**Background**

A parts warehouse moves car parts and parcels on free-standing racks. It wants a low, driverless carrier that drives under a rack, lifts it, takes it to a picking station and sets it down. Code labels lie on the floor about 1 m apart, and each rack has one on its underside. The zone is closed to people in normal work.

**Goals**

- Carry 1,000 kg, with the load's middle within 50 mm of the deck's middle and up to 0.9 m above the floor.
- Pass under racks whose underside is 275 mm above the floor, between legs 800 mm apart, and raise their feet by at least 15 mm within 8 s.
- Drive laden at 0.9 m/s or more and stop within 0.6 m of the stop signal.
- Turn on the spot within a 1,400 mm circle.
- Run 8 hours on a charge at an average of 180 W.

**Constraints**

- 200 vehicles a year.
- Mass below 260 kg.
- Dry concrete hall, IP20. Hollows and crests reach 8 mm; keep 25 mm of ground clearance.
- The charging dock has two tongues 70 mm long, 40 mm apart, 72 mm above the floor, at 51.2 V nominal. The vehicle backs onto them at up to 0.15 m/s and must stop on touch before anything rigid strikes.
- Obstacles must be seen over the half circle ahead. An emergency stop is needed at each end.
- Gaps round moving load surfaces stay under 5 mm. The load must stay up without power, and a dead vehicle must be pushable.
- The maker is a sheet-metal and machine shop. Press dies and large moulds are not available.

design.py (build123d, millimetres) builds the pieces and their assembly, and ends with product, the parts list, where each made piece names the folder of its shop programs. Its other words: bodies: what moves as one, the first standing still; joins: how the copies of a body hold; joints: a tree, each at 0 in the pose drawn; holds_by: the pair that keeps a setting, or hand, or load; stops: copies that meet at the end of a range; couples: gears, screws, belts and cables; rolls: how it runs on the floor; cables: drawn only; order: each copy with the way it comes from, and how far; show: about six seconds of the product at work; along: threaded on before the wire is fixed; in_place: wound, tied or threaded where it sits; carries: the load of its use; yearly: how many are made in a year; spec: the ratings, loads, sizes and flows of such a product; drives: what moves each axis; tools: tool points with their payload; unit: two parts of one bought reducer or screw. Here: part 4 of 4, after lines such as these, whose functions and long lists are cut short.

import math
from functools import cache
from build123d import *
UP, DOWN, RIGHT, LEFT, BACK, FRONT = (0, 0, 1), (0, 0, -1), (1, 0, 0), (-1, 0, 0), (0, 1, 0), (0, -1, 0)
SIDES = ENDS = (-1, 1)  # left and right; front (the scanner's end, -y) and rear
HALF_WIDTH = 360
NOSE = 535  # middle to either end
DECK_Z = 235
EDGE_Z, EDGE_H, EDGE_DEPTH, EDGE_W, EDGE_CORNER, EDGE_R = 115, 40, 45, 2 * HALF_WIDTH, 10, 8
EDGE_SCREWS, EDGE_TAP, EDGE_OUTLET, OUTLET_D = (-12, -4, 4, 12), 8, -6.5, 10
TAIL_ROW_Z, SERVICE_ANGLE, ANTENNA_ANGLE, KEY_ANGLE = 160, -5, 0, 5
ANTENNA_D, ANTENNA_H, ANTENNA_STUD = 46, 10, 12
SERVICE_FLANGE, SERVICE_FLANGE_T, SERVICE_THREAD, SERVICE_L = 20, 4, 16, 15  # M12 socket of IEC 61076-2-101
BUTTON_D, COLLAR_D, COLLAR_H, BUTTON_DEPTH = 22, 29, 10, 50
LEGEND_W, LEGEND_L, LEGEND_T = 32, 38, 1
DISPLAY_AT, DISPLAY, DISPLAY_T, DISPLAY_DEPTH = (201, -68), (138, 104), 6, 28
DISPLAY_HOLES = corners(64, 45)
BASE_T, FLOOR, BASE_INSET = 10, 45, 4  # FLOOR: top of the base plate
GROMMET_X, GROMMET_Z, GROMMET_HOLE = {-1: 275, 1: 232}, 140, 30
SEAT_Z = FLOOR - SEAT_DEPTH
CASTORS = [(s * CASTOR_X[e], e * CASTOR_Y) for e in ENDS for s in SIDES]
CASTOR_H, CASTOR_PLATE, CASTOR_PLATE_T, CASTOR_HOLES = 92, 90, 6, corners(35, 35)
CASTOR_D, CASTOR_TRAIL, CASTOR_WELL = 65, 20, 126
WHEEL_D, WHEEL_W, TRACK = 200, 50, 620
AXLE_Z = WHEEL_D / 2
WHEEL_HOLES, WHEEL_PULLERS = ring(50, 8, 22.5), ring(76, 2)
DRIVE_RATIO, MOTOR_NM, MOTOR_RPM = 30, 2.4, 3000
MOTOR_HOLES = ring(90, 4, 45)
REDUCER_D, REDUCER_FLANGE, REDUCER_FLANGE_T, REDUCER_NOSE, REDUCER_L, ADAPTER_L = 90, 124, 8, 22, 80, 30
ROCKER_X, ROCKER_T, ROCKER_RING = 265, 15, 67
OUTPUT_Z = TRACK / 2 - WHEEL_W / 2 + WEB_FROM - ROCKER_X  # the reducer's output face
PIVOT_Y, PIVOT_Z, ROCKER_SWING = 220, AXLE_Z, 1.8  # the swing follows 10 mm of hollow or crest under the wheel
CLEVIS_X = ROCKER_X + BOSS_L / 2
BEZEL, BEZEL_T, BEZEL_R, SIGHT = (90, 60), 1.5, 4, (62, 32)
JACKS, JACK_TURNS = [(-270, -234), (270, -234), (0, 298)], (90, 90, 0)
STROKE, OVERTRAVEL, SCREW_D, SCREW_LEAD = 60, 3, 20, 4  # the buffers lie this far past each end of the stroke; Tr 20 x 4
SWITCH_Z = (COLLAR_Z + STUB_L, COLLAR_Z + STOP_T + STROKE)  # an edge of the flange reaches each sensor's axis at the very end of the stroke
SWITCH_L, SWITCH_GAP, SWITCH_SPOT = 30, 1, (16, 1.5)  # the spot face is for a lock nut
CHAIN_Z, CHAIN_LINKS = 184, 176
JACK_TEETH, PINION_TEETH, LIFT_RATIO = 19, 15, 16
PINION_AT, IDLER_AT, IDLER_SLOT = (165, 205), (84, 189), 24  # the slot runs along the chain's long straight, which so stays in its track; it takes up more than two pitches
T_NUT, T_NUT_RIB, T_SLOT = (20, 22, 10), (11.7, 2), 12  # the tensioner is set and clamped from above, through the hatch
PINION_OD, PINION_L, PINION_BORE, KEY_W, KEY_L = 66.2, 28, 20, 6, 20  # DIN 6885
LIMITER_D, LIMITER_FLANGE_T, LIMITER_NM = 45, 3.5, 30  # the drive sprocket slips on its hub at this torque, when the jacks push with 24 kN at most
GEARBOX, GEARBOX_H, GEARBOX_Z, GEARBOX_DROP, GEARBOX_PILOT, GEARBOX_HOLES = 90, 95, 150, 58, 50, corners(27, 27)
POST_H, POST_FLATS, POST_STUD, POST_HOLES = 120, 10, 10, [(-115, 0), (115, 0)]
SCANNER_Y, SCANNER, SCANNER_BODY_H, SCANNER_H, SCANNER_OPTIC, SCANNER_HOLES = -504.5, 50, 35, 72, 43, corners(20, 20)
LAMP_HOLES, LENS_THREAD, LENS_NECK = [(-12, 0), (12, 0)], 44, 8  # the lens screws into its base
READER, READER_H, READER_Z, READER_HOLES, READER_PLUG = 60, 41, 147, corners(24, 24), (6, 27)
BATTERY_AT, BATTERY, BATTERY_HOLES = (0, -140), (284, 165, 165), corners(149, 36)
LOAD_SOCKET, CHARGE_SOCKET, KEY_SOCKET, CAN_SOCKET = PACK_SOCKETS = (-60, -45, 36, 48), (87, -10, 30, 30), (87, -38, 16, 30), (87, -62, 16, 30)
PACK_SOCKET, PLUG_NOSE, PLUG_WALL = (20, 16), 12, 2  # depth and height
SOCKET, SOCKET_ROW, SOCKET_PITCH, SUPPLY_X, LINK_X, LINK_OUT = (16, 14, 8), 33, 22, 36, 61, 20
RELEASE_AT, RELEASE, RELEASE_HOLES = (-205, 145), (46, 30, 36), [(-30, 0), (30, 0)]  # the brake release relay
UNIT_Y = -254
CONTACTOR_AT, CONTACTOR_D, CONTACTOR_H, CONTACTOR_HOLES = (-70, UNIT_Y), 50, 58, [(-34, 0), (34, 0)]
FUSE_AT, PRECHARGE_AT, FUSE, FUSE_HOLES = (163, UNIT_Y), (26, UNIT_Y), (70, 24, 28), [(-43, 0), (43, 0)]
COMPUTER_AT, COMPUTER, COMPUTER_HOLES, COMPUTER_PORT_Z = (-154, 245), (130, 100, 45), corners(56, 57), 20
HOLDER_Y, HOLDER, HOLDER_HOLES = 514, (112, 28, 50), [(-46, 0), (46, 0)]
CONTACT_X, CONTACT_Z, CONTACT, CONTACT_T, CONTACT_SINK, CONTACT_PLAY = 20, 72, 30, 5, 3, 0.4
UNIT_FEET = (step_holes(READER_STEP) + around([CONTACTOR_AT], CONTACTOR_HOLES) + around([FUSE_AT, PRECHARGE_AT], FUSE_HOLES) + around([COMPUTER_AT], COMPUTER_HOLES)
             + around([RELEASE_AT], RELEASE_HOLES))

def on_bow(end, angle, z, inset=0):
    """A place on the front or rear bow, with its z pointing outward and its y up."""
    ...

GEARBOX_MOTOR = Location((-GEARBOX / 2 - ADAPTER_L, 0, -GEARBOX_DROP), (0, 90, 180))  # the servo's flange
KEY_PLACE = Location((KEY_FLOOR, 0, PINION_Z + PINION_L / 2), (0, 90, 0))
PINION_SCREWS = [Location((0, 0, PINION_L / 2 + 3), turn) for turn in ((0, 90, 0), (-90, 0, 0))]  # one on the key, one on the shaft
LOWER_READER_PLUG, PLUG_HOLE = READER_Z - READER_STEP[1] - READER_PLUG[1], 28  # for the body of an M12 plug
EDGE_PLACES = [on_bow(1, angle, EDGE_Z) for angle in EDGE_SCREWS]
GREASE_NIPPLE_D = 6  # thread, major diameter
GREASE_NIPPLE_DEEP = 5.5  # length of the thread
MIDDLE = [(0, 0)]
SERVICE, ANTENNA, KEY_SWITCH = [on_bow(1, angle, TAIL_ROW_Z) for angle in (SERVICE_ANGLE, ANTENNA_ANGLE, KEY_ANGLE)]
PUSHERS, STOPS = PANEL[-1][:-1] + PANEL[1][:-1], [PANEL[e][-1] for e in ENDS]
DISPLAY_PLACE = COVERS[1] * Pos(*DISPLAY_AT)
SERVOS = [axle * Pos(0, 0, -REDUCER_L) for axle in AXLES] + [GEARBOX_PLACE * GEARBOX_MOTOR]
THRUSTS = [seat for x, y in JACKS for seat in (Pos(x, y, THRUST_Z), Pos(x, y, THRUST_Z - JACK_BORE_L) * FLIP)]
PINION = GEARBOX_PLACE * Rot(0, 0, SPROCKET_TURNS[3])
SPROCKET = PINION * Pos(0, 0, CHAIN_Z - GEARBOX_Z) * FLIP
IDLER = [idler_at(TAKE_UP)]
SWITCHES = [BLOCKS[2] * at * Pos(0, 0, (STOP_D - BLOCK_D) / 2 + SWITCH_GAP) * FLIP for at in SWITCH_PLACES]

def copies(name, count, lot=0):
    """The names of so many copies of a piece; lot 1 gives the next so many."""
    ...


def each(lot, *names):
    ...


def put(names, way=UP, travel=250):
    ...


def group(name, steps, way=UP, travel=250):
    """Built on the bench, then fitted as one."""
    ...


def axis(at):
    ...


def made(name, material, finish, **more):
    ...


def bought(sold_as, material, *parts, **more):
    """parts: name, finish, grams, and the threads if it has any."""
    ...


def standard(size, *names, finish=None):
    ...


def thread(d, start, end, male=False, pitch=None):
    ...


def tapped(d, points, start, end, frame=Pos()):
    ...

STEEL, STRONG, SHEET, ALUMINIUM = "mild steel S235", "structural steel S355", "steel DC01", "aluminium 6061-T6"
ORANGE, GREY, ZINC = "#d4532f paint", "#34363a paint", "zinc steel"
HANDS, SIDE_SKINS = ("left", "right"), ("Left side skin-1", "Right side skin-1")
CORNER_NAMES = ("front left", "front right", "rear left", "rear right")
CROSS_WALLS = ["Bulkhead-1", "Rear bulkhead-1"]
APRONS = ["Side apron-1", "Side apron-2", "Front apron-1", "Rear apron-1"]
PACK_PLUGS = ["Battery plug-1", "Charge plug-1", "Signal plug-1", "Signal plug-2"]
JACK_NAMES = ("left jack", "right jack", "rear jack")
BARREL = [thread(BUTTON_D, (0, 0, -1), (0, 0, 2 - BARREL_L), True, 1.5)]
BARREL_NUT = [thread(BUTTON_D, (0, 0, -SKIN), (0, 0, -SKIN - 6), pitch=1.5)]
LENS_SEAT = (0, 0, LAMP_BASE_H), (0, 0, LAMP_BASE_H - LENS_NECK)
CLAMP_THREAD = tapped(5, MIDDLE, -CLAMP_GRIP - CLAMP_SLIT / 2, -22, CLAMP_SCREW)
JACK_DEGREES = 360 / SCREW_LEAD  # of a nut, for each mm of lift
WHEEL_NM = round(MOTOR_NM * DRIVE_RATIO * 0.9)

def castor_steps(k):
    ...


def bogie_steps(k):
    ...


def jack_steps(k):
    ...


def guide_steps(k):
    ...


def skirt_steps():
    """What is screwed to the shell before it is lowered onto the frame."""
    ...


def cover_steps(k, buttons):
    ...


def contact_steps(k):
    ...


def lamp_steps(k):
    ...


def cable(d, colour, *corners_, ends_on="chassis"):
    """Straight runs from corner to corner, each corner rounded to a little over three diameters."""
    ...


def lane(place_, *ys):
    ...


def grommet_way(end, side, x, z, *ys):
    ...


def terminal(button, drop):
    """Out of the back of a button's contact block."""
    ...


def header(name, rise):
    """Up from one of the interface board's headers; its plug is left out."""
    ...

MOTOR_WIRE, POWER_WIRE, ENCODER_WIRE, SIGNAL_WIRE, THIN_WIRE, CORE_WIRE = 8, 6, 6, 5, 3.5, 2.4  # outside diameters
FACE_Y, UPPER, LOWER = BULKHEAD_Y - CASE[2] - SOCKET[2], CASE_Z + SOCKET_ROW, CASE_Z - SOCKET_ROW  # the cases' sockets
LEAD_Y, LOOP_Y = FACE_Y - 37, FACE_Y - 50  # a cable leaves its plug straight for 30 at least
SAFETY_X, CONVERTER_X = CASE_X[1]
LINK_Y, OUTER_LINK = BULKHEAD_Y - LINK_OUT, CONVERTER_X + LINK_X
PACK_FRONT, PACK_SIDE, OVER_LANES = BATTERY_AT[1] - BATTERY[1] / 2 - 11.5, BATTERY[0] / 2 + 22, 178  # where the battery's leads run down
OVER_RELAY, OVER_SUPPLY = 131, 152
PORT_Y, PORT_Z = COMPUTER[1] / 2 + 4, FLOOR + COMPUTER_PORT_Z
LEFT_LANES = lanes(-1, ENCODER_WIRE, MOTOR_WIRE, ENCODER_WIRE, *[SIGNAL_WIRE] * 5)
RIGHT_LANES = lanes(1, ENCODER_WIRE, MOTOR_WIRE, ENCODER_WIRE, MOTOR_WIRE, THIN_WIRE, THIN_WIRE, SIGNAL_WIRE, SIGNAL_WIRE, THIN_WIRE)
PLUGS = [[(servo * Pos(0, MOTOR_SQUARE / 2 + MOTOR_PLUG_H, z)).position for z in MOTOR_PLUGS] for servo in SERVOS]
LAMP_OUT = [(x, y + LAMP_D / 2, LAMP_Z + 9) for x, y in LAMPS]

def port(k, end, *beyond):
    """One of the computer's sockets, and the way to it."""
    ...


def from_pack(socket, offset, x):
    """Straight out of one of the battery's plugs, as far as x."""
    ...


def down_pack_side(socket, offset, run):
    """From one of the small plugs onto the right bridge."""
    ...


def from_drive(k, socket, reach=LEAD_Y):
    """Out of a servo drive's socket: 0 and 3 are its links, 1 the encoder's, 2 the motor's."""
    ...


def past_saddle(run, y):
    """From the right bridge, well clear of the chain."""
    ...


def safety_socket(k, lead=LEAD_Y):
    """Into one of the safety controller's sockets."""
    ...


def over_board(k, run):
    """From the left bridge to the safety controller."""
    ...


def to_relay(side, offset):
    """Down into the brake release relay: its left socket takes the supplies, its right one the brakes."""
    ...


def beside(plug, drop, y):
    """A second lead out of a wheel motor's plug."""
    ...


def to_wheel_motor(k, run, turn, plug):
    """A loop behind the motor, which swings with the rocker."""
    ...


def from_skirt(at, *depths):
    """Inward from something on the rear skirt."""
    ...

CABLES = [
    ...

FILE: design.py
    *[cable(SIGNAL_WIRE, colour, *down_pack_side(CHARGE_SOCKET, -7 * s, run), *past_saddle(run, 285), *grommet_way(1, 1, 5 * s, -5, 335, 430 + 6 * s),
            (110, 430 + 6 * s, GROMMET_Z - 5), *lane((-s * CONTACT_X, CONTACT_Z), 462 - 8 * s, HOLDER_Y + HOLDER[1] / 2 - CONTACT_SINK + CONTACT_T - 40))
      for s, colour, run in zip(SIDES, ("red", "black"), RIGHT_LANES[6:])],
    cable(THIN_WIRE, "grey", *down_pack_side(KEY_SOCKET, 0, RIGHT_LANES[8]), *past_saddle(RIGHT_LANES[8], 285), *grommet_way(1, 1, 7, 5, 335, 450),
          *from_skirt(KEY_SWITCH, LEGEND_T + BUTTON_DEPTH + 25, LEGEND_T + BUTTON_DEPTH)),
    cable(THIN_WIRE, "grey", *terminal(PUSHERS[2], 40), (-25, 392, UPPER - 4), (190, 392, UPPER - 4), *grommet_way(1, 1, -5, 5, 392, LINK_Y), (OUTER_LINK + 20, LINK_Y, UPPER), (OUTER_LINK, LINK_Y, UPPER)),
    # Motors, brakes and encoders
    cable(MOTOR_WIRE, "orange", *from_drive(0, 2), (LEFT_LANES[1][0], -245, UPPER), *lane(LEFT_LANES[1], -190), *to_wheel_motor(0, LEFT_LANES[1], 130, 0), ends_on="left rocker"),
    cable(MOTOR_WIRE, "orange", *from_drive(2, 2), *lane(RIGHT_LANES[1], -245), *to_wheel_motor(1, RIGHT_LANES[1], 118, 0), ends_on="right rocker"),
    *[cable(ENCODER_WIRE, "green", *from_drive(2 * k, 1), *lane(runs[0], -250), *to_wheel_motor(k, runs[0], 100, 1), ends_on=HANDS[k] + " rocker") for k, runs in enumerate((LEFT_LANES, RIGHT_LANES))],
    *[cable(d, colour, *from_drive(1, socket, across), (run[0], -across, UPPER), *lane(run, -150, turn), (fall, turn, run[1]), (plug.X, 114, plug.Z), plug)
      for d, colour, socket, across, run, turn, fall, plug in ((MOTOR_WIRE, "orange", 2, 256, RIGHT_LANES[3], 140, 70, PLUGS[2][0]), (ENCODER_WIRE, "green", 1, 244, RIGHT_LANES[2], 129, 30, PLUGS[2][1]))],
    cable(THIN_WIRE, "black", *to_relay(1, -3)[::-1], (-150, RELEASE_AT[1] - 3, OVER_RELAY), *beside(PLUGS[0][0], 6, RELEASE_AT[1] - 3)[::-1], ends_on="left rocker"),
    cable(THIN_WIRE, "black", *to_relay(1, 3)[::-1], (-165, RELEASE_AT[1] + 3, OVER_RELAY), (-100, 152, 75), (-60, 125, 75), (55, 125, 75), *beside(PLUGS[1][0], 6, 125)[::-1], ends_on="right rocker"),
    cable(THIN_WIRE, "green", *safety_socket(2)[::-1], *lane((-80, OVER_SUPPLY), 245, 170), *beside(PLUGS[0][1], 5, 112)[::-1], ends_on="left rocker"),
    cable(THIN_WIRE, "green", *safety_socket(3)[::-1], *lane((-72, OVER_SUPPLY), 245, 170), (-40, 110, OVER_SUPPLY), (25, 110, OVER_SUPPLY), *beside(PLUGS[1][1], 5, 110)[::-1], ends_on="right rocker"),
    # Safety circuit and CAN
    cable(ENCODER_WIRE, "violet", *from_drive(0, 0), *lane(LEFT_LANES[2], -245), *over_board(0, LEFT_LANES[2])),
    *[cable(ENCODER_WIRE, "violet", *from_drive(k, 3, LOOP_Y), *from_drive(k + 1, 0, LOOP_Y)[::-1]) for k in (0, 1)],
    cable(SIGNAL_WIRE, "violet", *from_pack(CAN_SOCKET, 0, PACK_SIDE), (PACK_SIDE, BATTERY_AT[1] + CAN_SOCKET[1], OVER_LANES - 5), (from_drive(2, 3)[0][0], PACK_FRONT, OVER_LANES - 5), *from_drive(2, 3)[::-1]),
    cable(SIGNAL_WIRE, "yellow", *[(x, UNIT_Y, FLOOR + 20) for x in (CONTACTOR_AT[0] - CONTACTOR_D / 2, LEFT_LANES[3][0])], *lane(LEFT_LANES[3], -150), *over_board(-1, LEFT_LANES[3])),
    cable(THIN_WIRE, "yellow", *[(x, UNIT_Y, FLOOR + 20) for x in (CONTACTOR_AT[0] + CONTACTOR_D / 2, PRECHARGE_AT[0] - FUSE[0] / 2)]),
    cable(SIGNAL_WIRE, "yellow", *lane((0, GROMMET_Z - 5), SCANNER_Y + SCANNER / 2, -440), *grommet_way(-1, -1, 5, -5, -440, -348), *lane(LEFT_LANES[4], -300), *over_board(-2, LEFT_LANES[4])),
    cable(SIGNAL_WIRE, "yellow", *terminal(STOPS[0], 30), (0, -408, GROMMET_Z + 5), *grommet_way(-1, -1, 5, 5, -408, -340), *lane(LEFT_LANES[5], -290), *over_board(-3, LEFT_LANES[5])),
    cable(SIGNAL_WIRE, "yellow", *terminal(STOPS[1], 28), (-50, 420, GROMMET_Z + 5), *grommet_way(1, -1, 5, 5, 420, LINK_Y), (-OUTER_LINK - 18, LINK_Y, UPPER), (-OUTER_LINK, LINK_Y, UPPER)),
    cable(THIN_WIRE, "yellow", *from_skirt(on_bow(1, EDGE_OUTLET, EDGE_Z), OUTLET_D, 45), *grommet_way(1, -1, 7, -4, 440, LINK_Y), *[(x, LINK_Y, LOWER + 5) for x in (7 - GROMMET_X[1], -OUTER_LINK)]),
    cable(THIN_WIRE, "grey", *from_skirt(SERVICE, SERVICE_L, 40), *grommet_way(1, -1, 0, -7, 470, 352), *lane((-GROMMET_X[1], 118), 325, 290), (-GROMMET_X[1], 200, OVER_RELAY), *to_relay(-1, 3)),
    cable(THIN_WIRE, "yellow", (-OUTER_LINK, LINK_Y + 5, LOWER - 5), *lane((-246, LOWER - 5), LINK_Y + 5, 310), *lane((-240, OVER_RELAY), 260, RELEASE_AT[1] - 3), *to_relay(-1, -3)),
    # Interface board
    *[cable(CORE_WIRE, colour, (CONVERTER_X - LINK_X, LINK_Y + 4 + u, UPPER), (-50 - u, LINK_Y + 4 + u, UPPER), (-50 - u, header("supply", 0)[0][1] + u, UPPER + 4),
            *[(x, y + u, z) for x, y, z in header("supply", 24)[::-1]]) for colour, u in (("red", 1.5), ("black", -1.5))],
    cable(SIGNAL_WIRE, "violet", *header("safety", 40), *safety_socket(1, LEAD_Y + 10)),
    cable(SIGNAL_WIRE, "violet", *header("computer", 30), (COMPUTER_AT[0], 168, UPPER + 6), *port(0, -1, 168)),
    cable(SIGNAL_WIRE, "grey", *terminal(PUSHERS[0], 22), (-120, -394, GROMMET_Z + 16), (-250, -404, GROMMET_Z + 17), *grommet_way(-1, -1, -5, 5, -406, -334), *lane(LEFT_LANES[6], -280, 160), *header("buttons", 37)[::-1]),
    cable(THIN_WIRE, "grey", *[(button * Pos(s * 9.85, 0, 10 - BUTTON_DEPTH)).position for s, button in zip((1, -1), PUSHERS)]),
    cable(SIGNAL_WIRE, "grey", Vector(LAMP_OUT[0]) + (-4, -0.3, 0), Vector(LAMP_OUT[0]) + (-4, 26, 0), *grommet_way(-1, -1, -5, -5, -396, -328), *lane(LEFT_LANES[7], -268, 160), *header("lamps", 37)[::-1]),
    cable(SIGNAL_WIRE, "grey", *[Vector(LAMP_OUT[k]) + (-s * x, y, z) for k, s in enumerate(SIDES) for x, y, z in ((4, -0.3, 0), (4, 18, 0), (22, 18, 36))[::-s]]),
    *[cable(THIN_WIRE, "black", tail, (tail.X, 358, tail.Z), *[(tail.X, 358, z)] * (z != tail.Z), (x, 358, z), (x, 290, z), (x, 290, header(name, 40)[1][2]), *header(name, 40)[::-1])  # under the rocker's tail
      for at, x, z, name in zip(SWITCHES, (-258, -252), (SEAT_Z + SWITCH_Z[0], LOWER), ("deck down", "deck up")) for tail in [(at * Pos(0, 0, -SWITCH_L)).position]],
    # Computer
    cable(SIGNAL_WIRE, "blue", *lane((0, LOWER_READER_PLUG), READER / 2 + READER_PLUG[0], 100), (0, 100, PORT_Z), *port(2, -1, 155)),
    cable(SIGNAL_WIRE, "blue", *lane((0, READER_Z + READER_PLUG[1]), READER / 2 + READER_PLUG[0], 100), (-26, 84, PORT_Z), *port(1, -1, 142)),
    cable(SIGNAL_WIRE, "blue", *[(DISPLAY_PLACE * Pos(0, -20, -DISPLAY_DEPTH - z)).position for z in (0, 36)], *grommet_way(1, -1, -5, 5, 420, 326), *port(-1, 1, 322)),
    cable(THIN_WIRE, "black", *from_skirt(ANTENNA, ANTENNA_STUD, 70), (-200, 484, TAIL_ROW_Z), *grommet_way(1, -1, -7, -4, 484, 340), (-7 - GROMMET_X[1], 340, PORT_Z), *port(-2, 1, 330)),
]

product = {
    "name": "Low-profile warehouse AGV, code-guided mobile robot with a lifting deck",
    "yearly": 200,
    "pieces": {
        **made("Base plate", STRONG, GREY), **made("Side member", STEEL, GREY), **made("Bulkhead", STEEL, GREY), **made("Rear bulkhead", STEEL, GREY),
        **made("Castor seat", STEEL, GREY), **made("Frame lug", STEEL, GREY), **made("Skirt lug", STEEL, ZINC),
        **made("Edge strip", "aluminium 5052-H32", "#8b8a86 anodised aluminium"),
        **made("Left side skin", SHEET, ORANGE), **made("Right side skin", SHEET, ORANGE), **made("Front skirt", SHEET, ORANGE), **made("Brow", SHEET, ORANGE),
        **made("Rear skirt", SHEET, ORANGE), **made("Slot floor", SHEET, ORANGE), **made("Slot wall", SHEET, ORANGE), **made("Slot roof", SHEET, ORANGE),
        **made("Cover ledge", STEEL, ORANGE), **made("Shell lug", STEEL, ORANGE), **made("Front cover", SHEET, ORANGE), **made("Rear cover", SHEET, ORANGE),
        **made("Deck frame", STRONG, GREY), **made("Long rib", STRONG, GREY), **made("Cross rib", STRONG, GREY),
        **made("Side apron", SHEET, GREY), **made("Front apron", SHEET, GREY, folder="end_apron"), **made("Rear apron", SHEET, GREY, folder="end_apron"), **made("Finger guard", SHEET, GREY),
        **made("Deck plate", STEEL, ORANGE), **made("Hatch", STEEL, ORANGE), **made("Window bezel", "stainless steel 304", "stainless steel"),
        **made("Rocker", STRONG, ZINC), **made("Rocker boss", STRONG, ZINC), **made("Castor pad", STRONG, ZINC),
        **made("Pivot bracket", ALUMINIUM, "anodised aluminium"), **made("Pivot pin", "steel C45", "blackened steel"),
        **made("Wheel core", "cast iron", "black paint"), **made("Tread", "TPU", "#a8552a plastic"),
        **made("Jack housing", "cast iron", "blackened steel"), **made("Jack spindle", "steel C45", "blackened steel"), **made("Jack head", "steel C45", ZINC),
        **made("Lift saddle", STEEL, ZINC), **made("Tensioner spacer", "free-cutting steel 11SMnPb30", ZINC), **made("Wear track", "acetal (POM)", "white plastic"),
        **made("Guide block", ALUMINIUM, "anodised aluminium"), **made("Guide rod", "hardened shaft steel", "chrome"), **made("Stop collar", "free-cutting steel 11SMnPb30", ZINC),
        **made("Scanner bracket", STEEL, "black paint"), **made("Lamp bracket", STEEL, "black paint"), **made("Reader bracket", STEEL, ZINC),
        **made("Board tray", "aluminium 5052-H32", "aluminium"), **made("Cable bridge", STEEL, ZINC), **made("Interface board", "FR4", "green"),
        **made("Contact holder", "phenolic laminate", "#5a3520 plastic"), **made("Charge contact", "copper", "silver"),

        **bought("brushless servo motor 80 mm, 48 V 750 W, 2.4 N m, 3000 rpm, with 4 N m spring brake 24 V and 1000 line encoder, IP54", "aluminium and steel",
                 ("Servo motor", "black paint", 3300), ("Servo shaft", "steel", 360)),
        **bought("planetary gearbox 90 mm, 30:1, flange output on two sealed bearings, 130 N m, 6 kN radial", "steel",
                 ("Wheel reducer", "#9aa0a6 paint", 3000, tapped(5, MOTOR_HOLES, -REDUCER_L, 13 - REDUCER_L)), ("Wheel reducer input", "steel", 190, CLAMP_THREAD),
                 ("Wheel reducer output", "steel", 1350, tapped(6, WHEEL_HOLES, OUTPUT_Z, OUTPUT_Z - 15))),
        **bought("right-angle planetary gearbox 90 mm, 16:1, keyed shaft 20, 80 N m", "steel",
                 ("Lift gearbox", "#9aa0a6 paint", 4200, tapped(5, MOTOR_HOLES, 0, 13, GEARBOX_MOTOR) + tapped(6, GEARBOX_HOLES, 0, -14)), ("Lift gearbox input", "steel", 240, CLAMP_THREAD), ("Lift gearbox output", "steel", 600)),
        **bought("heavy-duty twin-wheel swivel castor 65 x 55, polyurethane, ball bearings, top plate 90 x 90, 400 kg", "steel and polyurethane",
                 ("Castor plate", ZINC, 520), ("Castor fork", ZINC, 450), ("Castor wheel", "#a8552a plastic", 750)),
        **bought("rolled trapezoidal lead screw Tr 20 x 4 with bronze flange nut, end turned to 14 and cross-drilled", "steel and bronze", ("Lead screw", "bright steel", 270), ("Lead nut", "bronze", 340)),
        **bought("thrust ball bearing 51108, 40 x 60 x 13", "bearing steel 100Cr6",
                 ("Thrust ball bearing housing washer", "ground steel", 44.4), ("Thrust ball bearing balls", "bright steel", 30), ("Thrust ball bearing shaft washer", "ground steel", 45.6)),
        **bought("wrapped composite bush 40 x 44 x 20", "steel with bronze and PTFE lining", ("Jack bush", "bronze", 40)),
        **bought("wrapped composite bush 20 x 23 x 20", "steel with bronze and PTFE lining", ("Guide bush", "bronze", 15)),
        **bought("flanged composite bush 20 x 23 x 11.5, flange 30", "steel with bronze and PTFE lining", ("Pivot bush", "bronze", 12)),
        **bought("shaft circlip DIN 471 40 x 1.75, groove 37.5 x 1.85", "spring steel", ("Spindle circlip", "blackened spring steel", 6), flexible=True),
        **bought("shaft circlip DIN 471 20 x 1.2, groove 19 x 1.3", "spring steel", ("Pin circlip", "blackened spring steel", 1.3), flexible=True),
        **bought("slotted spring pin ISO 8752 6 x 40, heavy duty", "spring steel", ("Cross pin", "oiled spring steel", 5.3)),
        **bought("hardened dowel pin 8 m6 x 20, steel, ISO 8734", "hardened steel, 60 HRC", ("Bogie dowel", "ground steel", 7.8)),
        **bought("hardened dowel pin 6 m6 x 16, steel, ISO 8734", "hardened steel, 60 HRC", ("Shell pilot", "ground steel", 3.5)),
        **bought("polyurethane buffer washer 24 x 15 x 3, 90 Shore A, self-adhesive", "TPU", ("Lower lift buffer", "#c9a03a plastic", 1)),
        **bought("polyurethane buffer washer 30 x 21 x 3, 90 Shore A, self-adhesive", "TPU", ("Upper lift buffer", "#c9a03a plastic", 1.3)),
        **bought("parallel key DIN6885 A 6 x 6 x 20, steel C45", "steel C45", ("Key", "bright steel", 5.3)),
        **bought(f"friction torque limiter set to {LIMITER_NM} N m, bore 20, keyway 6, with plate sprocket 08B-1, 15 teeth", "steel C45",
                 ("Drive sprocket", "blackened steel", 375, [hole for at in PINION_SCREWS for hole in tapped(6, MIDDLE, LIMITER_D / 2, PINION_BORE / 2, at)])),
        **bought("idler sprocket 08B-1, 15 teeth, with sealed ball bearing 6200", "steel", ("Tensioner sprocket", "steel", 150), ("Tensioner race", "ground steel", 15)),
        **bought(f"roller chain 08B-1, simplex, straight plates, {CHAIN_LINKS} pitches", "steel", ("Lift chain", "grey steel", 1565)),
        **bought("T-slot nut M10 for a 12 mm slot, steel", "mild steel", ("Tensioner nut", ZINC, 31, tapped(10, MIDDLE, T_NUT_RIB[1], -T_NUT[2]))),
        **bought("male-female hexagon standoff M6 x 120 + 10, 10 across flats, zinc steel", "mild steel",
                 ("Track post", ZINC, 81, [thread(6, (0, 0, 0), (0, 0, -POST_STUD), True), *tapped(6, MIDDLE, POST_H, POST_H - POST_STUD - 2)])),
        **bought("grease nipple M6, DIN 71412 A, straight", ZINC, ("Grease nipple", ZINC, 3.1, [thread(GREASE_NIPPLE_D, (0, 0, -GREASE_NIPPLE_DEEP), (0, 0, 0), True)])),
        **bought("rubber buffer 25 x 15 with M6 stud", "rubber", ("Droop buffer", "black rubber", 18, [thread(6, (0, 0, 0), (0, 0, -BASE_T), True)])),
        **bought("rubber grommet for a 30 mm hole, 6 mm panel", "rubber", ("Grommet", "black rubber", 5), flexible=True),
        **bought("large or penny washer ISO7093 M6, 18 x 1.6, zinc steel", "mild steel", ("Holder washer", ZINC, 2.8)),
        **bought("large or penny washer ISO7093 M5, 15 x 1, zinc steel", "mild steel", ("Contact washer", ZINC, 1.2)),
        **bought("thick washer DIN 7349 M5, 15 x 2, zinc steel", "mild steel", ("Shell washer", ZINC, 2.4), ("Skirt lug washer", ZINC, 2.4)),
        **bought("compression limiter M6, 8 x 6.2 x 6, zinc steel", "mild steel", ("Track sleeve", ZINC, 0.9)),
        **bought("nylon cable tie 4.8 wide", "pa66", ("Cable tie", "black plastic", 1.2), flexible=True),
        **bought("toughened glass window 72 x 42 x 3", "glass", ("Window pane", "clear", 22)),

        **bought("LiFePO4 battery 51.2 V 30 Ah with BMS, thermistor, switched charge port, key input and CAN", "steel", ("Battery", "#2a3f66 paint", 17000)),
        **bought("keyed two-pole battery plug 80 V 75 A, for 10 mm2", "pc", ("Battery plug", "grey plastic", 45)),
        **bought("keyed two-pole plug 80 V 30 A, for 4 mm2", "pc", ("Charge plug", "blue plastic", 20)),
        **bought("keyed four-pole signal plug 2 A", "pa66", ("Signal plug", "black plastic", 8)),
        **bought("servo drive 48 V, 20 A, 60 A peak, CAN, safe torque off, brake output", "aluminium", ("Servo drive", "black anodised aluminium", 550)),
        **bought("two-channel safety controller 24 V, PL d, with speed and direction monitor for two axes, relay and brake outputs", "aluminium", ("Safety controller", "yellow paint", 550)),
        **bought("relay module 24 V 1 W, three changeover contacts 6 A, with suppressors", "pa66", ("Brake release relay", "grey plastic", 60)),
        **bought("DC-DC converter 48 V to 24 V, 240 W, fused input, on and off by a push button", "aluminium", ("Converter", "aluminium", 600)),
        **bought("sealed DC contactor 100 A with mirror contact, coil 24 V 5 W with suppressor", "pa66", ("Contactor", "black plastic", 400)),
        **bought("precharge relay 80 V DC 10 A with 22 ohm 25 W resistor, coil 24 V 1 W", "aluminium", ("Precharge relay", "aluminium", 110)),
        **bought("bolt-down fuses 60 A and 10 A, 80 V DC, in a two-way holder", "pa66", ("Main fuse", "black plastic", 120)),
        **bought("fanless navigation computer 24 V 20 W with inertial unit, CAN, Ethernet and Wi-Fi radio", "aluminium", ("Navigation computer", "grey anodised aluminium", 1100)),
        **bought("puck antenna 2.4 and 5 GHz, M12 stud", "abs", ("Antenna", "black plastic", 40, [thread(12, (0, 0, 0), (0, 0, -ANTENNA_STUD), True)])),
        **bought("two-channel foam safety edge 40 x 45 x 720, switching over its full width, 28 of travel, 24 V, on a bent aluminium rail with M4 slot nuts", "aluminium and rubber",
                 ("Safety edge", "black rubber", 750, [hole for at in EDGE_PLACES for hole in tapped(4, MIDDLE, 0, EDGE_TAP, at)])),
        **bought("circular connector M12 A, 4 pins, panel, front mount, 4 A", "brass", ("Service socket", "nickel", 18, [thread(SERVICE_THREAD, (0, 0, 0), (0, 0, -SERVICE_L), True, 1.5)]),
                 ("Service socket nut", "nickel", 3, [thread(SERVICE_THREAD, (0, 0, 0), (0, 0, 3), pitch=1.5)])),
        **bought("key-operated main switch 22 mm, flush lock, key removable in on and off, 1 NO", "pa66", ("Main switch collar", "chrome", 25, BARREL), ("Main switch lock", "chrome", 20),
                 ("Main switch nut", "grey plastic", 3, BARREL_NUT), ("Main switch contacts", "grey plastic", 28)),
        **bought("2D laser scanner 50 x 50, 270 degrees, switchable fields, 24 V 4 W, M3 inserts", "pc", ("Laser scanner", "#18181a plastic", 130, tapped(3, SCANNER_HOLES, 0, 7))),
        **bought("code reading camera with ring light, Ethernet, 24 V 6 W", "aluminium", ("Code reader", "black anodised aluminium", 220)),
        **bought("LED signal lamp 50 mm, green, yellow and red, 24 V 2 W, M3 inserts", "pc",
                 ("Lamp base", "#a9aca8 plastic", 45, [*tapped(3, LAMP_HOLES, 0, 7), thread(LENS_THREAD, *LENS_SEAT, pitch=1.5)]), ("Lamp lens", "#7dff1e plastic", 35, [thread(LENS_THREAD, *LENS_SEAT, True, 1.5)])),
        **bought("inductive proximity switch M8 x 30, range 2 mm, PNP, 24 V", "stainless steel", ("Lift sensor", "stainless steel", 15, [thread(8, (0, 0, -1), (0, 0, 1 - SWITCH_L), True, 1)])),
        **bought("touch display 4.3 inch, 24 V 5 W, M3 inserts", "abs", ("Display", "#85888c plastic", 260, tapped(3, DISPLAY_HOLES, 0, 5)), ("Display screen", "#3f6f9f plastic", 30)),
        **bought("industrial push button 22 mm, momentary, 1 NO + 1 NC", "pa66", ("Button collar", "chrome", 25, BARREL), ("Start button", "#3f9a68 plastic", 3), ("Halt button", "#a83a48 plastic", 3),
                 ("Power button", "#e8c860 plastic", 3), ("Button nut", "grey plastic", 3, BARREL_NUT), ("Button contacts", "grey plastic", 28)),
        **bought("emergency stop 22 mm with flat 40 mm mushroom head and metal collar, twist release, 2 NC", "pa66", ("Emergency stop collar", "chrome", 25, BARREL), ("Emergency stop button", "#a82838 plastic", 14),
                 ("Emergency stop nut", "grey plastic", 3, BARREL_NUT), ("Emergency stop contacts", "grey plastic", 28)),
        **bought("legend plate holder for 22 mm buttons", "abs", ("Legend plate", "black plastic", 2)),

        **standard("ISO4762 M3x6", "Display screw", "Board screw"), **standard("ISO4762 M3x8", "Scanner screw", "Lamp screw"), **standard("ISO4762 M4x45", "Reader screw"),
        **standard("ISO4762 M4x8", "Safety edge screw"), **standard("ISO4762 M5x10", "Bracket screw", "Case screw", "Unit screw", "Tray screw", "Bridge screw"), **standard("ISO4762 M5x12", "Shell screw"),
        **standard("ISO4762 M5x20", "Motor screw", "Clamp screw"), **standard("ISO4762 M6x12", "Battery screw"), **standard("ISO4762 M6x16", "Gearbox screw", "Guide block screw"),
        **standard("ISO4762 M6x20", "Reducer screw", "Boss screw", "Jack foot screw"), **standard("ISO4762 M6x25", "Wheel screw"), **standard("ISO4762 M6x60", "Holder screw"), **standard("ISO4762 M8x14", "Saddle screw"),
        **standard("ISO4762 M8x20", "Pivot bracket screw", "Collar screw"), **standard("ISO4762 M8x25", "Castor screw"), **standard("ISO4762 M10x50", "Tensioner screw"),
        **standard("ISO10642 M4x12", "Hatch screw", finish="#6a2c1c paint"), **standard("ISO10642 M5x12", "Deck screw", finish="#8a3a24 paint"), **standard("ISO10642 M5x40", "Contact screw", finish="brass"),
        **standard("ISO7380 M8x20", "Guide rod screw", "Jack head screw"), **standard("ISO7380 M6x16", "Track screw"), **standard("ISO7380 M5x20", "Skirt lug screw", "Lead nut screw"),
        **standard("ISO7380 M4x8", "Cover screw", finish="stainless steel"), **standard("ISO7380 M4x8", "Skirt screw", finish="#8a3a24 paint"),
        **standard("ISO4026 M6x10", "Pin set screw", "Sprocket set screw"), **standard("ISO7040 M8", "Castor nut"), **standard("ISO4032 M5", "Contact clamp nut", "Contact nut", finish="brass"),
        **standard("ISO4035 M5", "Terminal nut", finish="brass"),  # the cable's ring lug lies between the two nuts, so that no plastic is in its clamp
        **standard("ISO4035 M12", "Antenna nut"), **standard("ISO4035 M8x1", "Lift sensor nut"), **standard("STANDOFF M3x10", "Standoff"),
    },
    "bodies": {
        "chassis": ["Base plate-1"],
        **{hand + " rocker": [*each(k, "Rocker", "Rocker boss", "Castor pad", "Wheel reducer", "Servo motor"), *each(2 + k, "Castor plate"), *copies("Castor screw", 4, 2 + k), *copies("Castor nut", 4, 2 + k),
                              *copies("Pivot bush", 2, k), *copies("Boss screw", 4, k), *copies("Reducer screw", 8, k), *copies("Motor screw", 4, k)] for k, hand in enumerate(HANDS)},
        **{hand + " wheel": [*each(k, "Wheel reducer output", "Wheel core", "Tread"), *copies("Wheel screw", 8, k)] for k, hand in enumerate(HANDS)},
        **{hand + " rotor": each(k, "Servo shaft", "Wheel reducer input", "Clamp screw") for k, hand in enumerate(HANDS)},
        **{name + " fork": each(k, "Castor fork") for k, name in enumerate(CORNER_NAMES)},
        **{name + " castor": each(k, "Castor wheel") for k, name in enumerate(CORNER_NAMES)},
        "deck": ["Deck frame-1", "Deck plate-1", "Hatch-1", "Window bezel-1", "Window pane-1", *APRONS,
                 *[copy for name, count in (("Long rib", 2), ("Cross rib", 4), ("Finger guard", 2), ("Jack head screw", 6), ("Deck screw", 6), ("Hatch screw", 4), ("Guide rod", 4), ("Guide rod screw", 4), ("Stop collar", 4),
                                            ("Lower lift buffer", 4), ("Upper lift buffer", 4), ("Collar screw", 4), ("Lead screw", 3), ("Jack head", 3), ("Cross pin", 3)) for copy in copies(name, count)]],
        **{name: [*each(k, "Jack spindle", "Lead nut", "Spindle circlip"), *copies("Lead nut screw", 6, k), *copies("Thrust ball bearing shaft washer", 2, k)] for k, name in enumerate(JACK_NAMES)},
        **{f"ball cage {k + 1}": each(k, "Thrust ball bearing balls") for k in range(len(THRUSTS))},
        "drive sprocket": ["Lift gearbox output-1", "Key-1", "Drive sprocket-1", *copies("Sprocket set screw", 2)],
        "tensioner": ["Tensioner sprocket-1"],
        "lift rotor": ["Servo shaft-3", "Lift gearbox input-1", "Clamp screw-3"],
    },
    "joins": [
        # MIG fillet welds of the frame, the deck frame and the rockers; TIG welds of the shell and the aprons
        *[[copy, "Base plate-1", "weld"] for copy in copies("Side member", 2) + CROSS_WALLS + copies("Castor seat", 2)],
        *[[a, b, "weld"] for a in CROSS_WALLS for b in copies("Side member", 2)],
        *[[seat, "Bulkhead-1", "weld"] for seat in copies("Castor seat", 2)],
        *[[lug, copy, "weld"] for k, lug in enumerate(copies("Frame lug", 4)) for copy in (CROSS_WALLS[k // 2], f"Side member-{k % 2 + 1}")],
        *[[rib, "Deck frame-1", "weld"] for rib in copies("Long rib", 2) + copies("Cross rib", 4) + copies("Finger guard", 2) + APRONS],
        *[[a, b, "weld"] for a in copies("Long rib", 2) for b in copies("Cross rib", 4)], *[[a, b, "weld"] for a in APRONS[:2] for b in APRONS[2:]],
        *[[*each(k, "Castor pad", "Rocker"), "weld"] for k in (0, 1)],
        *[[copy, skin, "weld"] for skin in SIDE_SKINS for copy in ("Front skirt-1", "Brow-1", "Rear skirt-1")],
        *[[lug, SIDE_SKINS[k % 2], "weld"] for k, lug in enumerate(copies("Shell lug", 4))],
        *[[ledge, SIDE_SKINS[k], "weld"] for ledge, k in zip(copies("Cover ledge", 4), (0, 1, 1, 0))],
        ["Slot floor-1", "Front skirt-1", "weld"], ["Slot roof-1", "Brow-1", "weld"], ["Slot wall-1", "Slot floor-1", "weld"], ["Slot wall-1", "Slot roof-1", "weld"],
        ["Edge strip-1", "Base plate-1", "glue"], ["Window bezel-1", "Hatch-1", "glue"], ["Window pane-1", "Window bezel-1", "glue"],
        *[[*each(k, "Tread", "Wheel core"), "overmould"] for k in (0, 1)],
        *[[*each(k, end + " lift buffer", "Stop collar"), "glue"] for k in range(4) for end in ("Lower", "Upper")],
        *[[bush, f"Rocker boss-{k + 1}", "press"] for k in (0, 1) for bush in copies("Pivot bush", 2, k)],
        *[[bush, f"Jack housing-{k + 1}", "press"] for k in range(3) for bush in copies("Jack bush", 2, k)],
        *[[dowel, "Base plate-1", "press"] for dowel in copies("Bogie dowel", 4)], *[[*each(k, "Shell pilot", "Frame lug"), "press"] for k in range(4)],
        *[[plug, "Battery-1", "snap"] for plug in PACK_PLUGS],
        *[[*each(k, "Cross pin", name), "press"] for k in range(3) for name in ("Jack head", "Lead screw")],
        *[[bush, f"Guide block-{k + 1}", "press"] for k in range(4) for bush in copies("Guide bush", 2, k)],
        *[[clip, f"Pivot pin-{k + 1}", "snap"] for k in (0, 1) for clip in copies("Pin circlip", 2, k)], *[[*each(k, "Spindle circlip", "Jack spindle"), "snap"] for k in range(3)],
        *[[tie, f"Cable bridge-{k + 1}", "tie"] for k in (0, 1) for tie in copies("Cable tie", 2, k)],
        *[[grommet, CROSS_WALLS[k], "snap"] for k in (0, 1) for grommet in copies("Grommet", 2, k)],
        *[[standoff, "Board tray-1", "press"] for standoff in copies("Standoff", 4)],
        *[[*each(k, "Servo shaft", "Wheel reducer input"), "clamp"] for k in (0, 1)], ["Servo shaft-3", "Lift gearbox input-1", "clamp"],
    ],
    "joints": [
        *[joint for s, hand in zip(SIDES, HANDS) for joint in (
            {"name": hand + " rocker", "type": "hinge", "on": "chassis", "moves": hand + " rocker", "at": [s * CLEVIS_X, PIVOT_Y, PIVOT_Z], "axis": RIGHT, "range": [-ROCKER_SWING, ROCKER_SWING], "holds_by": "load"},
            {"name": hand + " wheel", "type": "hinge", "on": hand + " rocker", "moves": hand + " wheel", "at": [s * TRACK / 2, 0, AXLE_Z], "axis": RIGHT},
            {"name": hand + " rotor", "type": "hinge", "on": hand + " rocker", "moves": hand + " rotor", "at": [s * (ROCKER_X - REDUCER_L), 0, AXLE_Z], "axis": RIGHT})],
        *[joint for (x, y), name, carrier in zip(CASTORS, CORNER_NAMES, ("chassis", "chassis", "left rocker", "right rocker")) for joint in (
            {"name": name + " swivel", "type": "hinge", "on": carrier, "moves": name + " fork", "at": [x, y, CASTOR_H - CASTOR_PLATE_T], "axis": UP},
            {"name": name + " castor", "type": "hinge", "on": name + " fork", "moves": name + " castor", "at": [x, y + CASTOR_TRAIL, CASTOR_D / 2], "axis": RIGHT})],
        {"name": "lift", "type": "slide", "on": "chassis", "moves": "deck", "at": [0, 0, DECK_Z], "axis": UP, "range": [-OVERTRAVEL, STROKE + OVERTRAVEL]},
        *[{"name": name, "type": "hinge", "on": "chassis", "moves": name, "at": [*at, CHAIN_Z], "axis": UP}
          for name, at in (*zip(JACK_NAMES, JACKS), ("drive sprocket", PINION_AT), ("tensioner", IDLER[0]))],
        *[{"name": f"ball cage {k + 1}", "type": "hinge", "on": "chassis", "moves": f"ball cage {k + 1}", "at": list(at.position), "axis": UP} for k, at in enumerate(THRUSTS)],  # their balls carry them round at half the jack's speed
        {"name": "lift rotor", "type": "hinge", "on": "chassis", "moves": "lift rotor", "at": list(SERVOS[2].position), "axis": RIGHT},
    ],
    "stops": [
        {"joint": "lift", "at": -OVERTRAVEL, "between": ["Lower lift buffer-1", "Base plate-1"]},
        {"joint": "lift", "at": STROKE + OVERTRAVEL, "between": ["Upper lift buffer-1", "Guide block-1"]},
        *[stop for k, hand in enumerate(HANDS) for stop in (
            {"joint": hand + " rocker", "at": ROCKER_SWING, "between": each(k, "Rocker", "Droop buffer")},
            {"joint": hand + " rocker", "at": -ROCKER_SWING, "between": [*each(k, "Rocker"), "Rear bulkhead-1"]})],
    ],
    "couples": [
        # Each is counted back from the wheel or the deck; the power runs the other way, and the one chain turns all three jacks
        *[{"follows": hand + " rotor", "drive": hand + " wheel", "ratio": DRIVE_RATIO, "between": each(k, "Wheel reducer input", "Wheel reducer output"), "unit": True} for k, hand in enumerate(HANDS)],
        *[{"follows": name, "drive": "lift", "ratio": -JACK_DEGREES, "between": each(k, "Lead nut", "Lead screw"), "unit": True} for k, name in enumerate(JACK_NAMES)],
        {"follows": "left jack", "drive": "rear jack", "between": ["Jack spindle-1", "Jack spindle-3"], "belt": "Lift chain-1"},
        {"follows": "drive sprocket", "drive": "rear jack", "between": ["Drive sprocket-1", "Jack spindle-3"], "belt": "Lift chain-1"},
        {"follows": "tensioner", "drive": "right jack", "between": ["Tensioner sprocket-1", "Jack spindle-2"], "belt": "Lift chain-1", "crossed": True},
        {"follows": "lift rotor", "drive": "drive sprocket", "ratio": LIFT_RATIO, "between": ["Lift gearbox input-1", "Lift gearbox output-1"], "unit": True},
    ],
    "drives": [
        # Laden, each wheel carries 2,100 N and at a friction of 0.6 grips with 1,100 N or more: 1.7 times its rated drive (650 N), and a stop from full speed in 0.3 m
        *[{"joint": hand + " wheel", "by": each(k, "Servo motor", "Servo shaft"), "rated": WHEEL_NM, "peak": 2 * WHEEL_NM, "speed": 6 * MOTOR_RPM / DRIVE_RATIO, "brake": True} for k, hand in enumerate(HANDS)],
        {"joint": "lift", "by": ["Servo motor-3", "Servo shaft-3"], "rated": 16000, "peak": 24000, "speed": round(MOTOR_RPM / 60 / LIFT_RATIO * PINION_TEETH / JACK_TEETH * SCREW_LEAD, 1), "brake": True},
    ],
    "rolls": {"along": FRONT, "wheels": [*[[hand + " wheel", f"Tread-{k + 1}"] for k, hand in enumerate(HANDS)], *[[name + " castor", f"Castor wheel-{k + 1}"] for k, name in enumerate(CORNER_NAMES)]]},
    "tools": [{"on": "Hatch-1", "at": [0, BEZEL[1], DECK_Z], "payload_kg": 1000}],  # the load's middle; it stands on the whole deck
    "carries": [{"on": ["Deck frame-1"], "newtons": 10000}],  # a load presses deck plate and hatch flat on their frame
    "cables": CABLES,
    "order": [
        {"put": ["Base plate-1"]}, put(copies("Side member", 2)), put(CROSS_WALLS), put(copies("Castor seat", 2)), put(copies("Frame lug", 4)),
        put(copies("Shell pilot", 4), UP, 60), put(copies("Bogie dowel", 4)), put("Edge strip-1", DOWN, 20), put(copies("Grommet", 2, 0), FRONT, 20), put(copies("Grommet", 2, 1), BACK, 20), *castor_steps(0), *castor_steps(1), put(copies("Droop buffer", 2)),
        put([*copies("Servo drive", 3), "Safety controller-1", "Converter-1"]), put(copies("Case screw", 6), BACK, 60), put(copies("Case screw", 10)[6:], FRONT, 60), put(copies("Track post", 6)),
        *jack_steps(0), *jack_steps(1), *jack_steps(2), *[step for k in range(4) for step in guide_steps(k)], *bogie_steps(0), *bogie_steps(1),
        *group("lift drive", [
            ["Lift gearbox-1", "Lift gearbox input-1", "Lift gearbox output-1"], put(["Servo motor-3", "Servo shaft-3"], LEFT, 60), put(copies("Motor screw", 4, 2), LEFT, 180),
            put("Clamp screw-3", FRONT, 60),
            *group("tensioner", [["Lift saddle-1"], put("Tensioner spacer-1", UP, 50), put(["Tensioner sprocket-1", "Tensioner race-1"], UP, 30), put("Tensioner nut-1", DOWN, 110),
                                 put("Tensioner screw-1", UP, 70)], UP, 160), put(copies("Gearbox screw", 4), UP, 60),
            put("Key-1", axis(PINION * KEY_PLACE), 20), put("Drive sprocket-1", UP, 50), *[put(each(k, "Sprocket set screw"), axis(SPROCKET * at), 30) for k, at in enumerate(PINION_SCREWS)]]),
        put(copies("Saddle screw", 4)),

        *group("code readers", [["Reader bracket-1"], put("Code reader-1", FRONT, 80), put(copies("Reader screw", 2, 0), DOWN, 110), put("Code reader-2", UP, 30), put(copies("Reader screw", 2, 1), UP, 60)]),
        put(["Contactor-1", "Precharge relay-1", "Brake release relay-1", "Main fuse-1", "Navigation computer-1"]), put(copies("Unit screw", len(UNIT_FEET))),
        *group("board", [["Board tray-1"], put(copies("Standoff", 4), DOWN, 80), put("Interface board-1", UP, 30), put(copies("Board screw", 4), UP, 30)]), put(copies("Tray screw", 4)),
        put(copies("Cable bridge", 2)), put(copies("Bridge screw", 4)), {"put": copies("Cable tie", 4), "in_place": "tied"},
        put(copies("Wear track", 3)), put(copies("Track sleeve", 6)), put(copies("Track screw", 6)), {"put": ["Lift chain-1"], "in_place": "wound"},  # the tensioner's screw is tightened last
        *group("scanner", [["Scanner bracket-1"], put("Laser scanner-1", UP, 30), put(copies("Scanner screw", 4), DOWN, 90)]), *lamp_steps(0), *lamp_steps(1), put(copies("Bracket screw", 6)),
        *group("charging contacts", [["Contact holder-1"], *contact_steps(0), *contact_steps(1), put(copies("Contact washer", 2), FRONT, 30), put(copies("Contact nut", 2), FRONT, 30),
                                     put(copies("Terminal nut", 2), FRONT, 30)]),
        put(copies("Holder washer", 2)), put(copies("Holder screw", 2)),
        *group("shell", [["Front skirt-1"], put(SIDE_SKINS[0], LEFT, 30), put(SIDE_SKINS[1], RIGHT, 30), put("Rear skirt-1", BACK, 30), put("Brow-1", FRONT, 30), put("Slot floor-1", UP, 100),
                         put("Slot wall-1", UP, 100), put("Slot roof-1", UP, 60), put(copies("Shell lug", 4), UP, 100), put(copies("Cover ledge", 4), UP, 50), *skirt_steps()]),
        put(copies("Shell washer", 4), UP, 100), put(copies("Shell screw", 4), UP, 100), put(copies("Skirt lug washer", 4), DOWN, 30), put(copies("Skirt lug screw", 4), DOWN, 30),
        *cover_steps(0, [(0, "Start button-1"), (1, "Halt button-1")]), *cover_steps(1, [(2, "Power button-1")]),
        *group("deck frame", [["Deck frame-1"], put(copies("Long rib", 2), DOWN, 30), put(copies("Cross rib", 4), DOWN, 30), put(copies("Finger guard", 2), DOWN, 30),
                              *[put(copy, way, 20) for copy, way in zip(APRONS, (LEFT, RIGHT, FRONT, BACK))]], UP, 100), put(copies("Guide rod screw", 4) + copies("Jack head screw", 6), UP, 80),
        put("Deck plate-1", UP, 60), put(copies("Deck screw", 6), UP, 80), put("Battery-1"), put(copies("Battery screw", 4)),
        {"put": PACK_PLUGS, "path": [[PLUG_NOSE + 3, 0, 0], [0, 0, 60]]},
        *group("hatch", [["Hatch-1"], put("Window bezel-1", UP, 20), put("Window pane-1", DOWN, 20)], UP, 60), put(copies("Hatch screw", 4), UP, 60),
    ],
    "show": [{"move": {"roll": 600}, "seconds": 1.5}, {"light": True, "seconds": 0.5}, {"move": {"lift": STROKE}, "seconds": 1.5}, {"move": {"roll": 0}, "seconds": 1.5}, {"move": {"lift": 0}, "seconds": 1.5}],
    "spec": {"size": [2 * HALF_WIDTH, 2 * NOSE + EDGE_DEPTH, None], "grams": 230000, "volts": 51.2, "watts": 180, "run_hours": 8, "ip": 20},
}
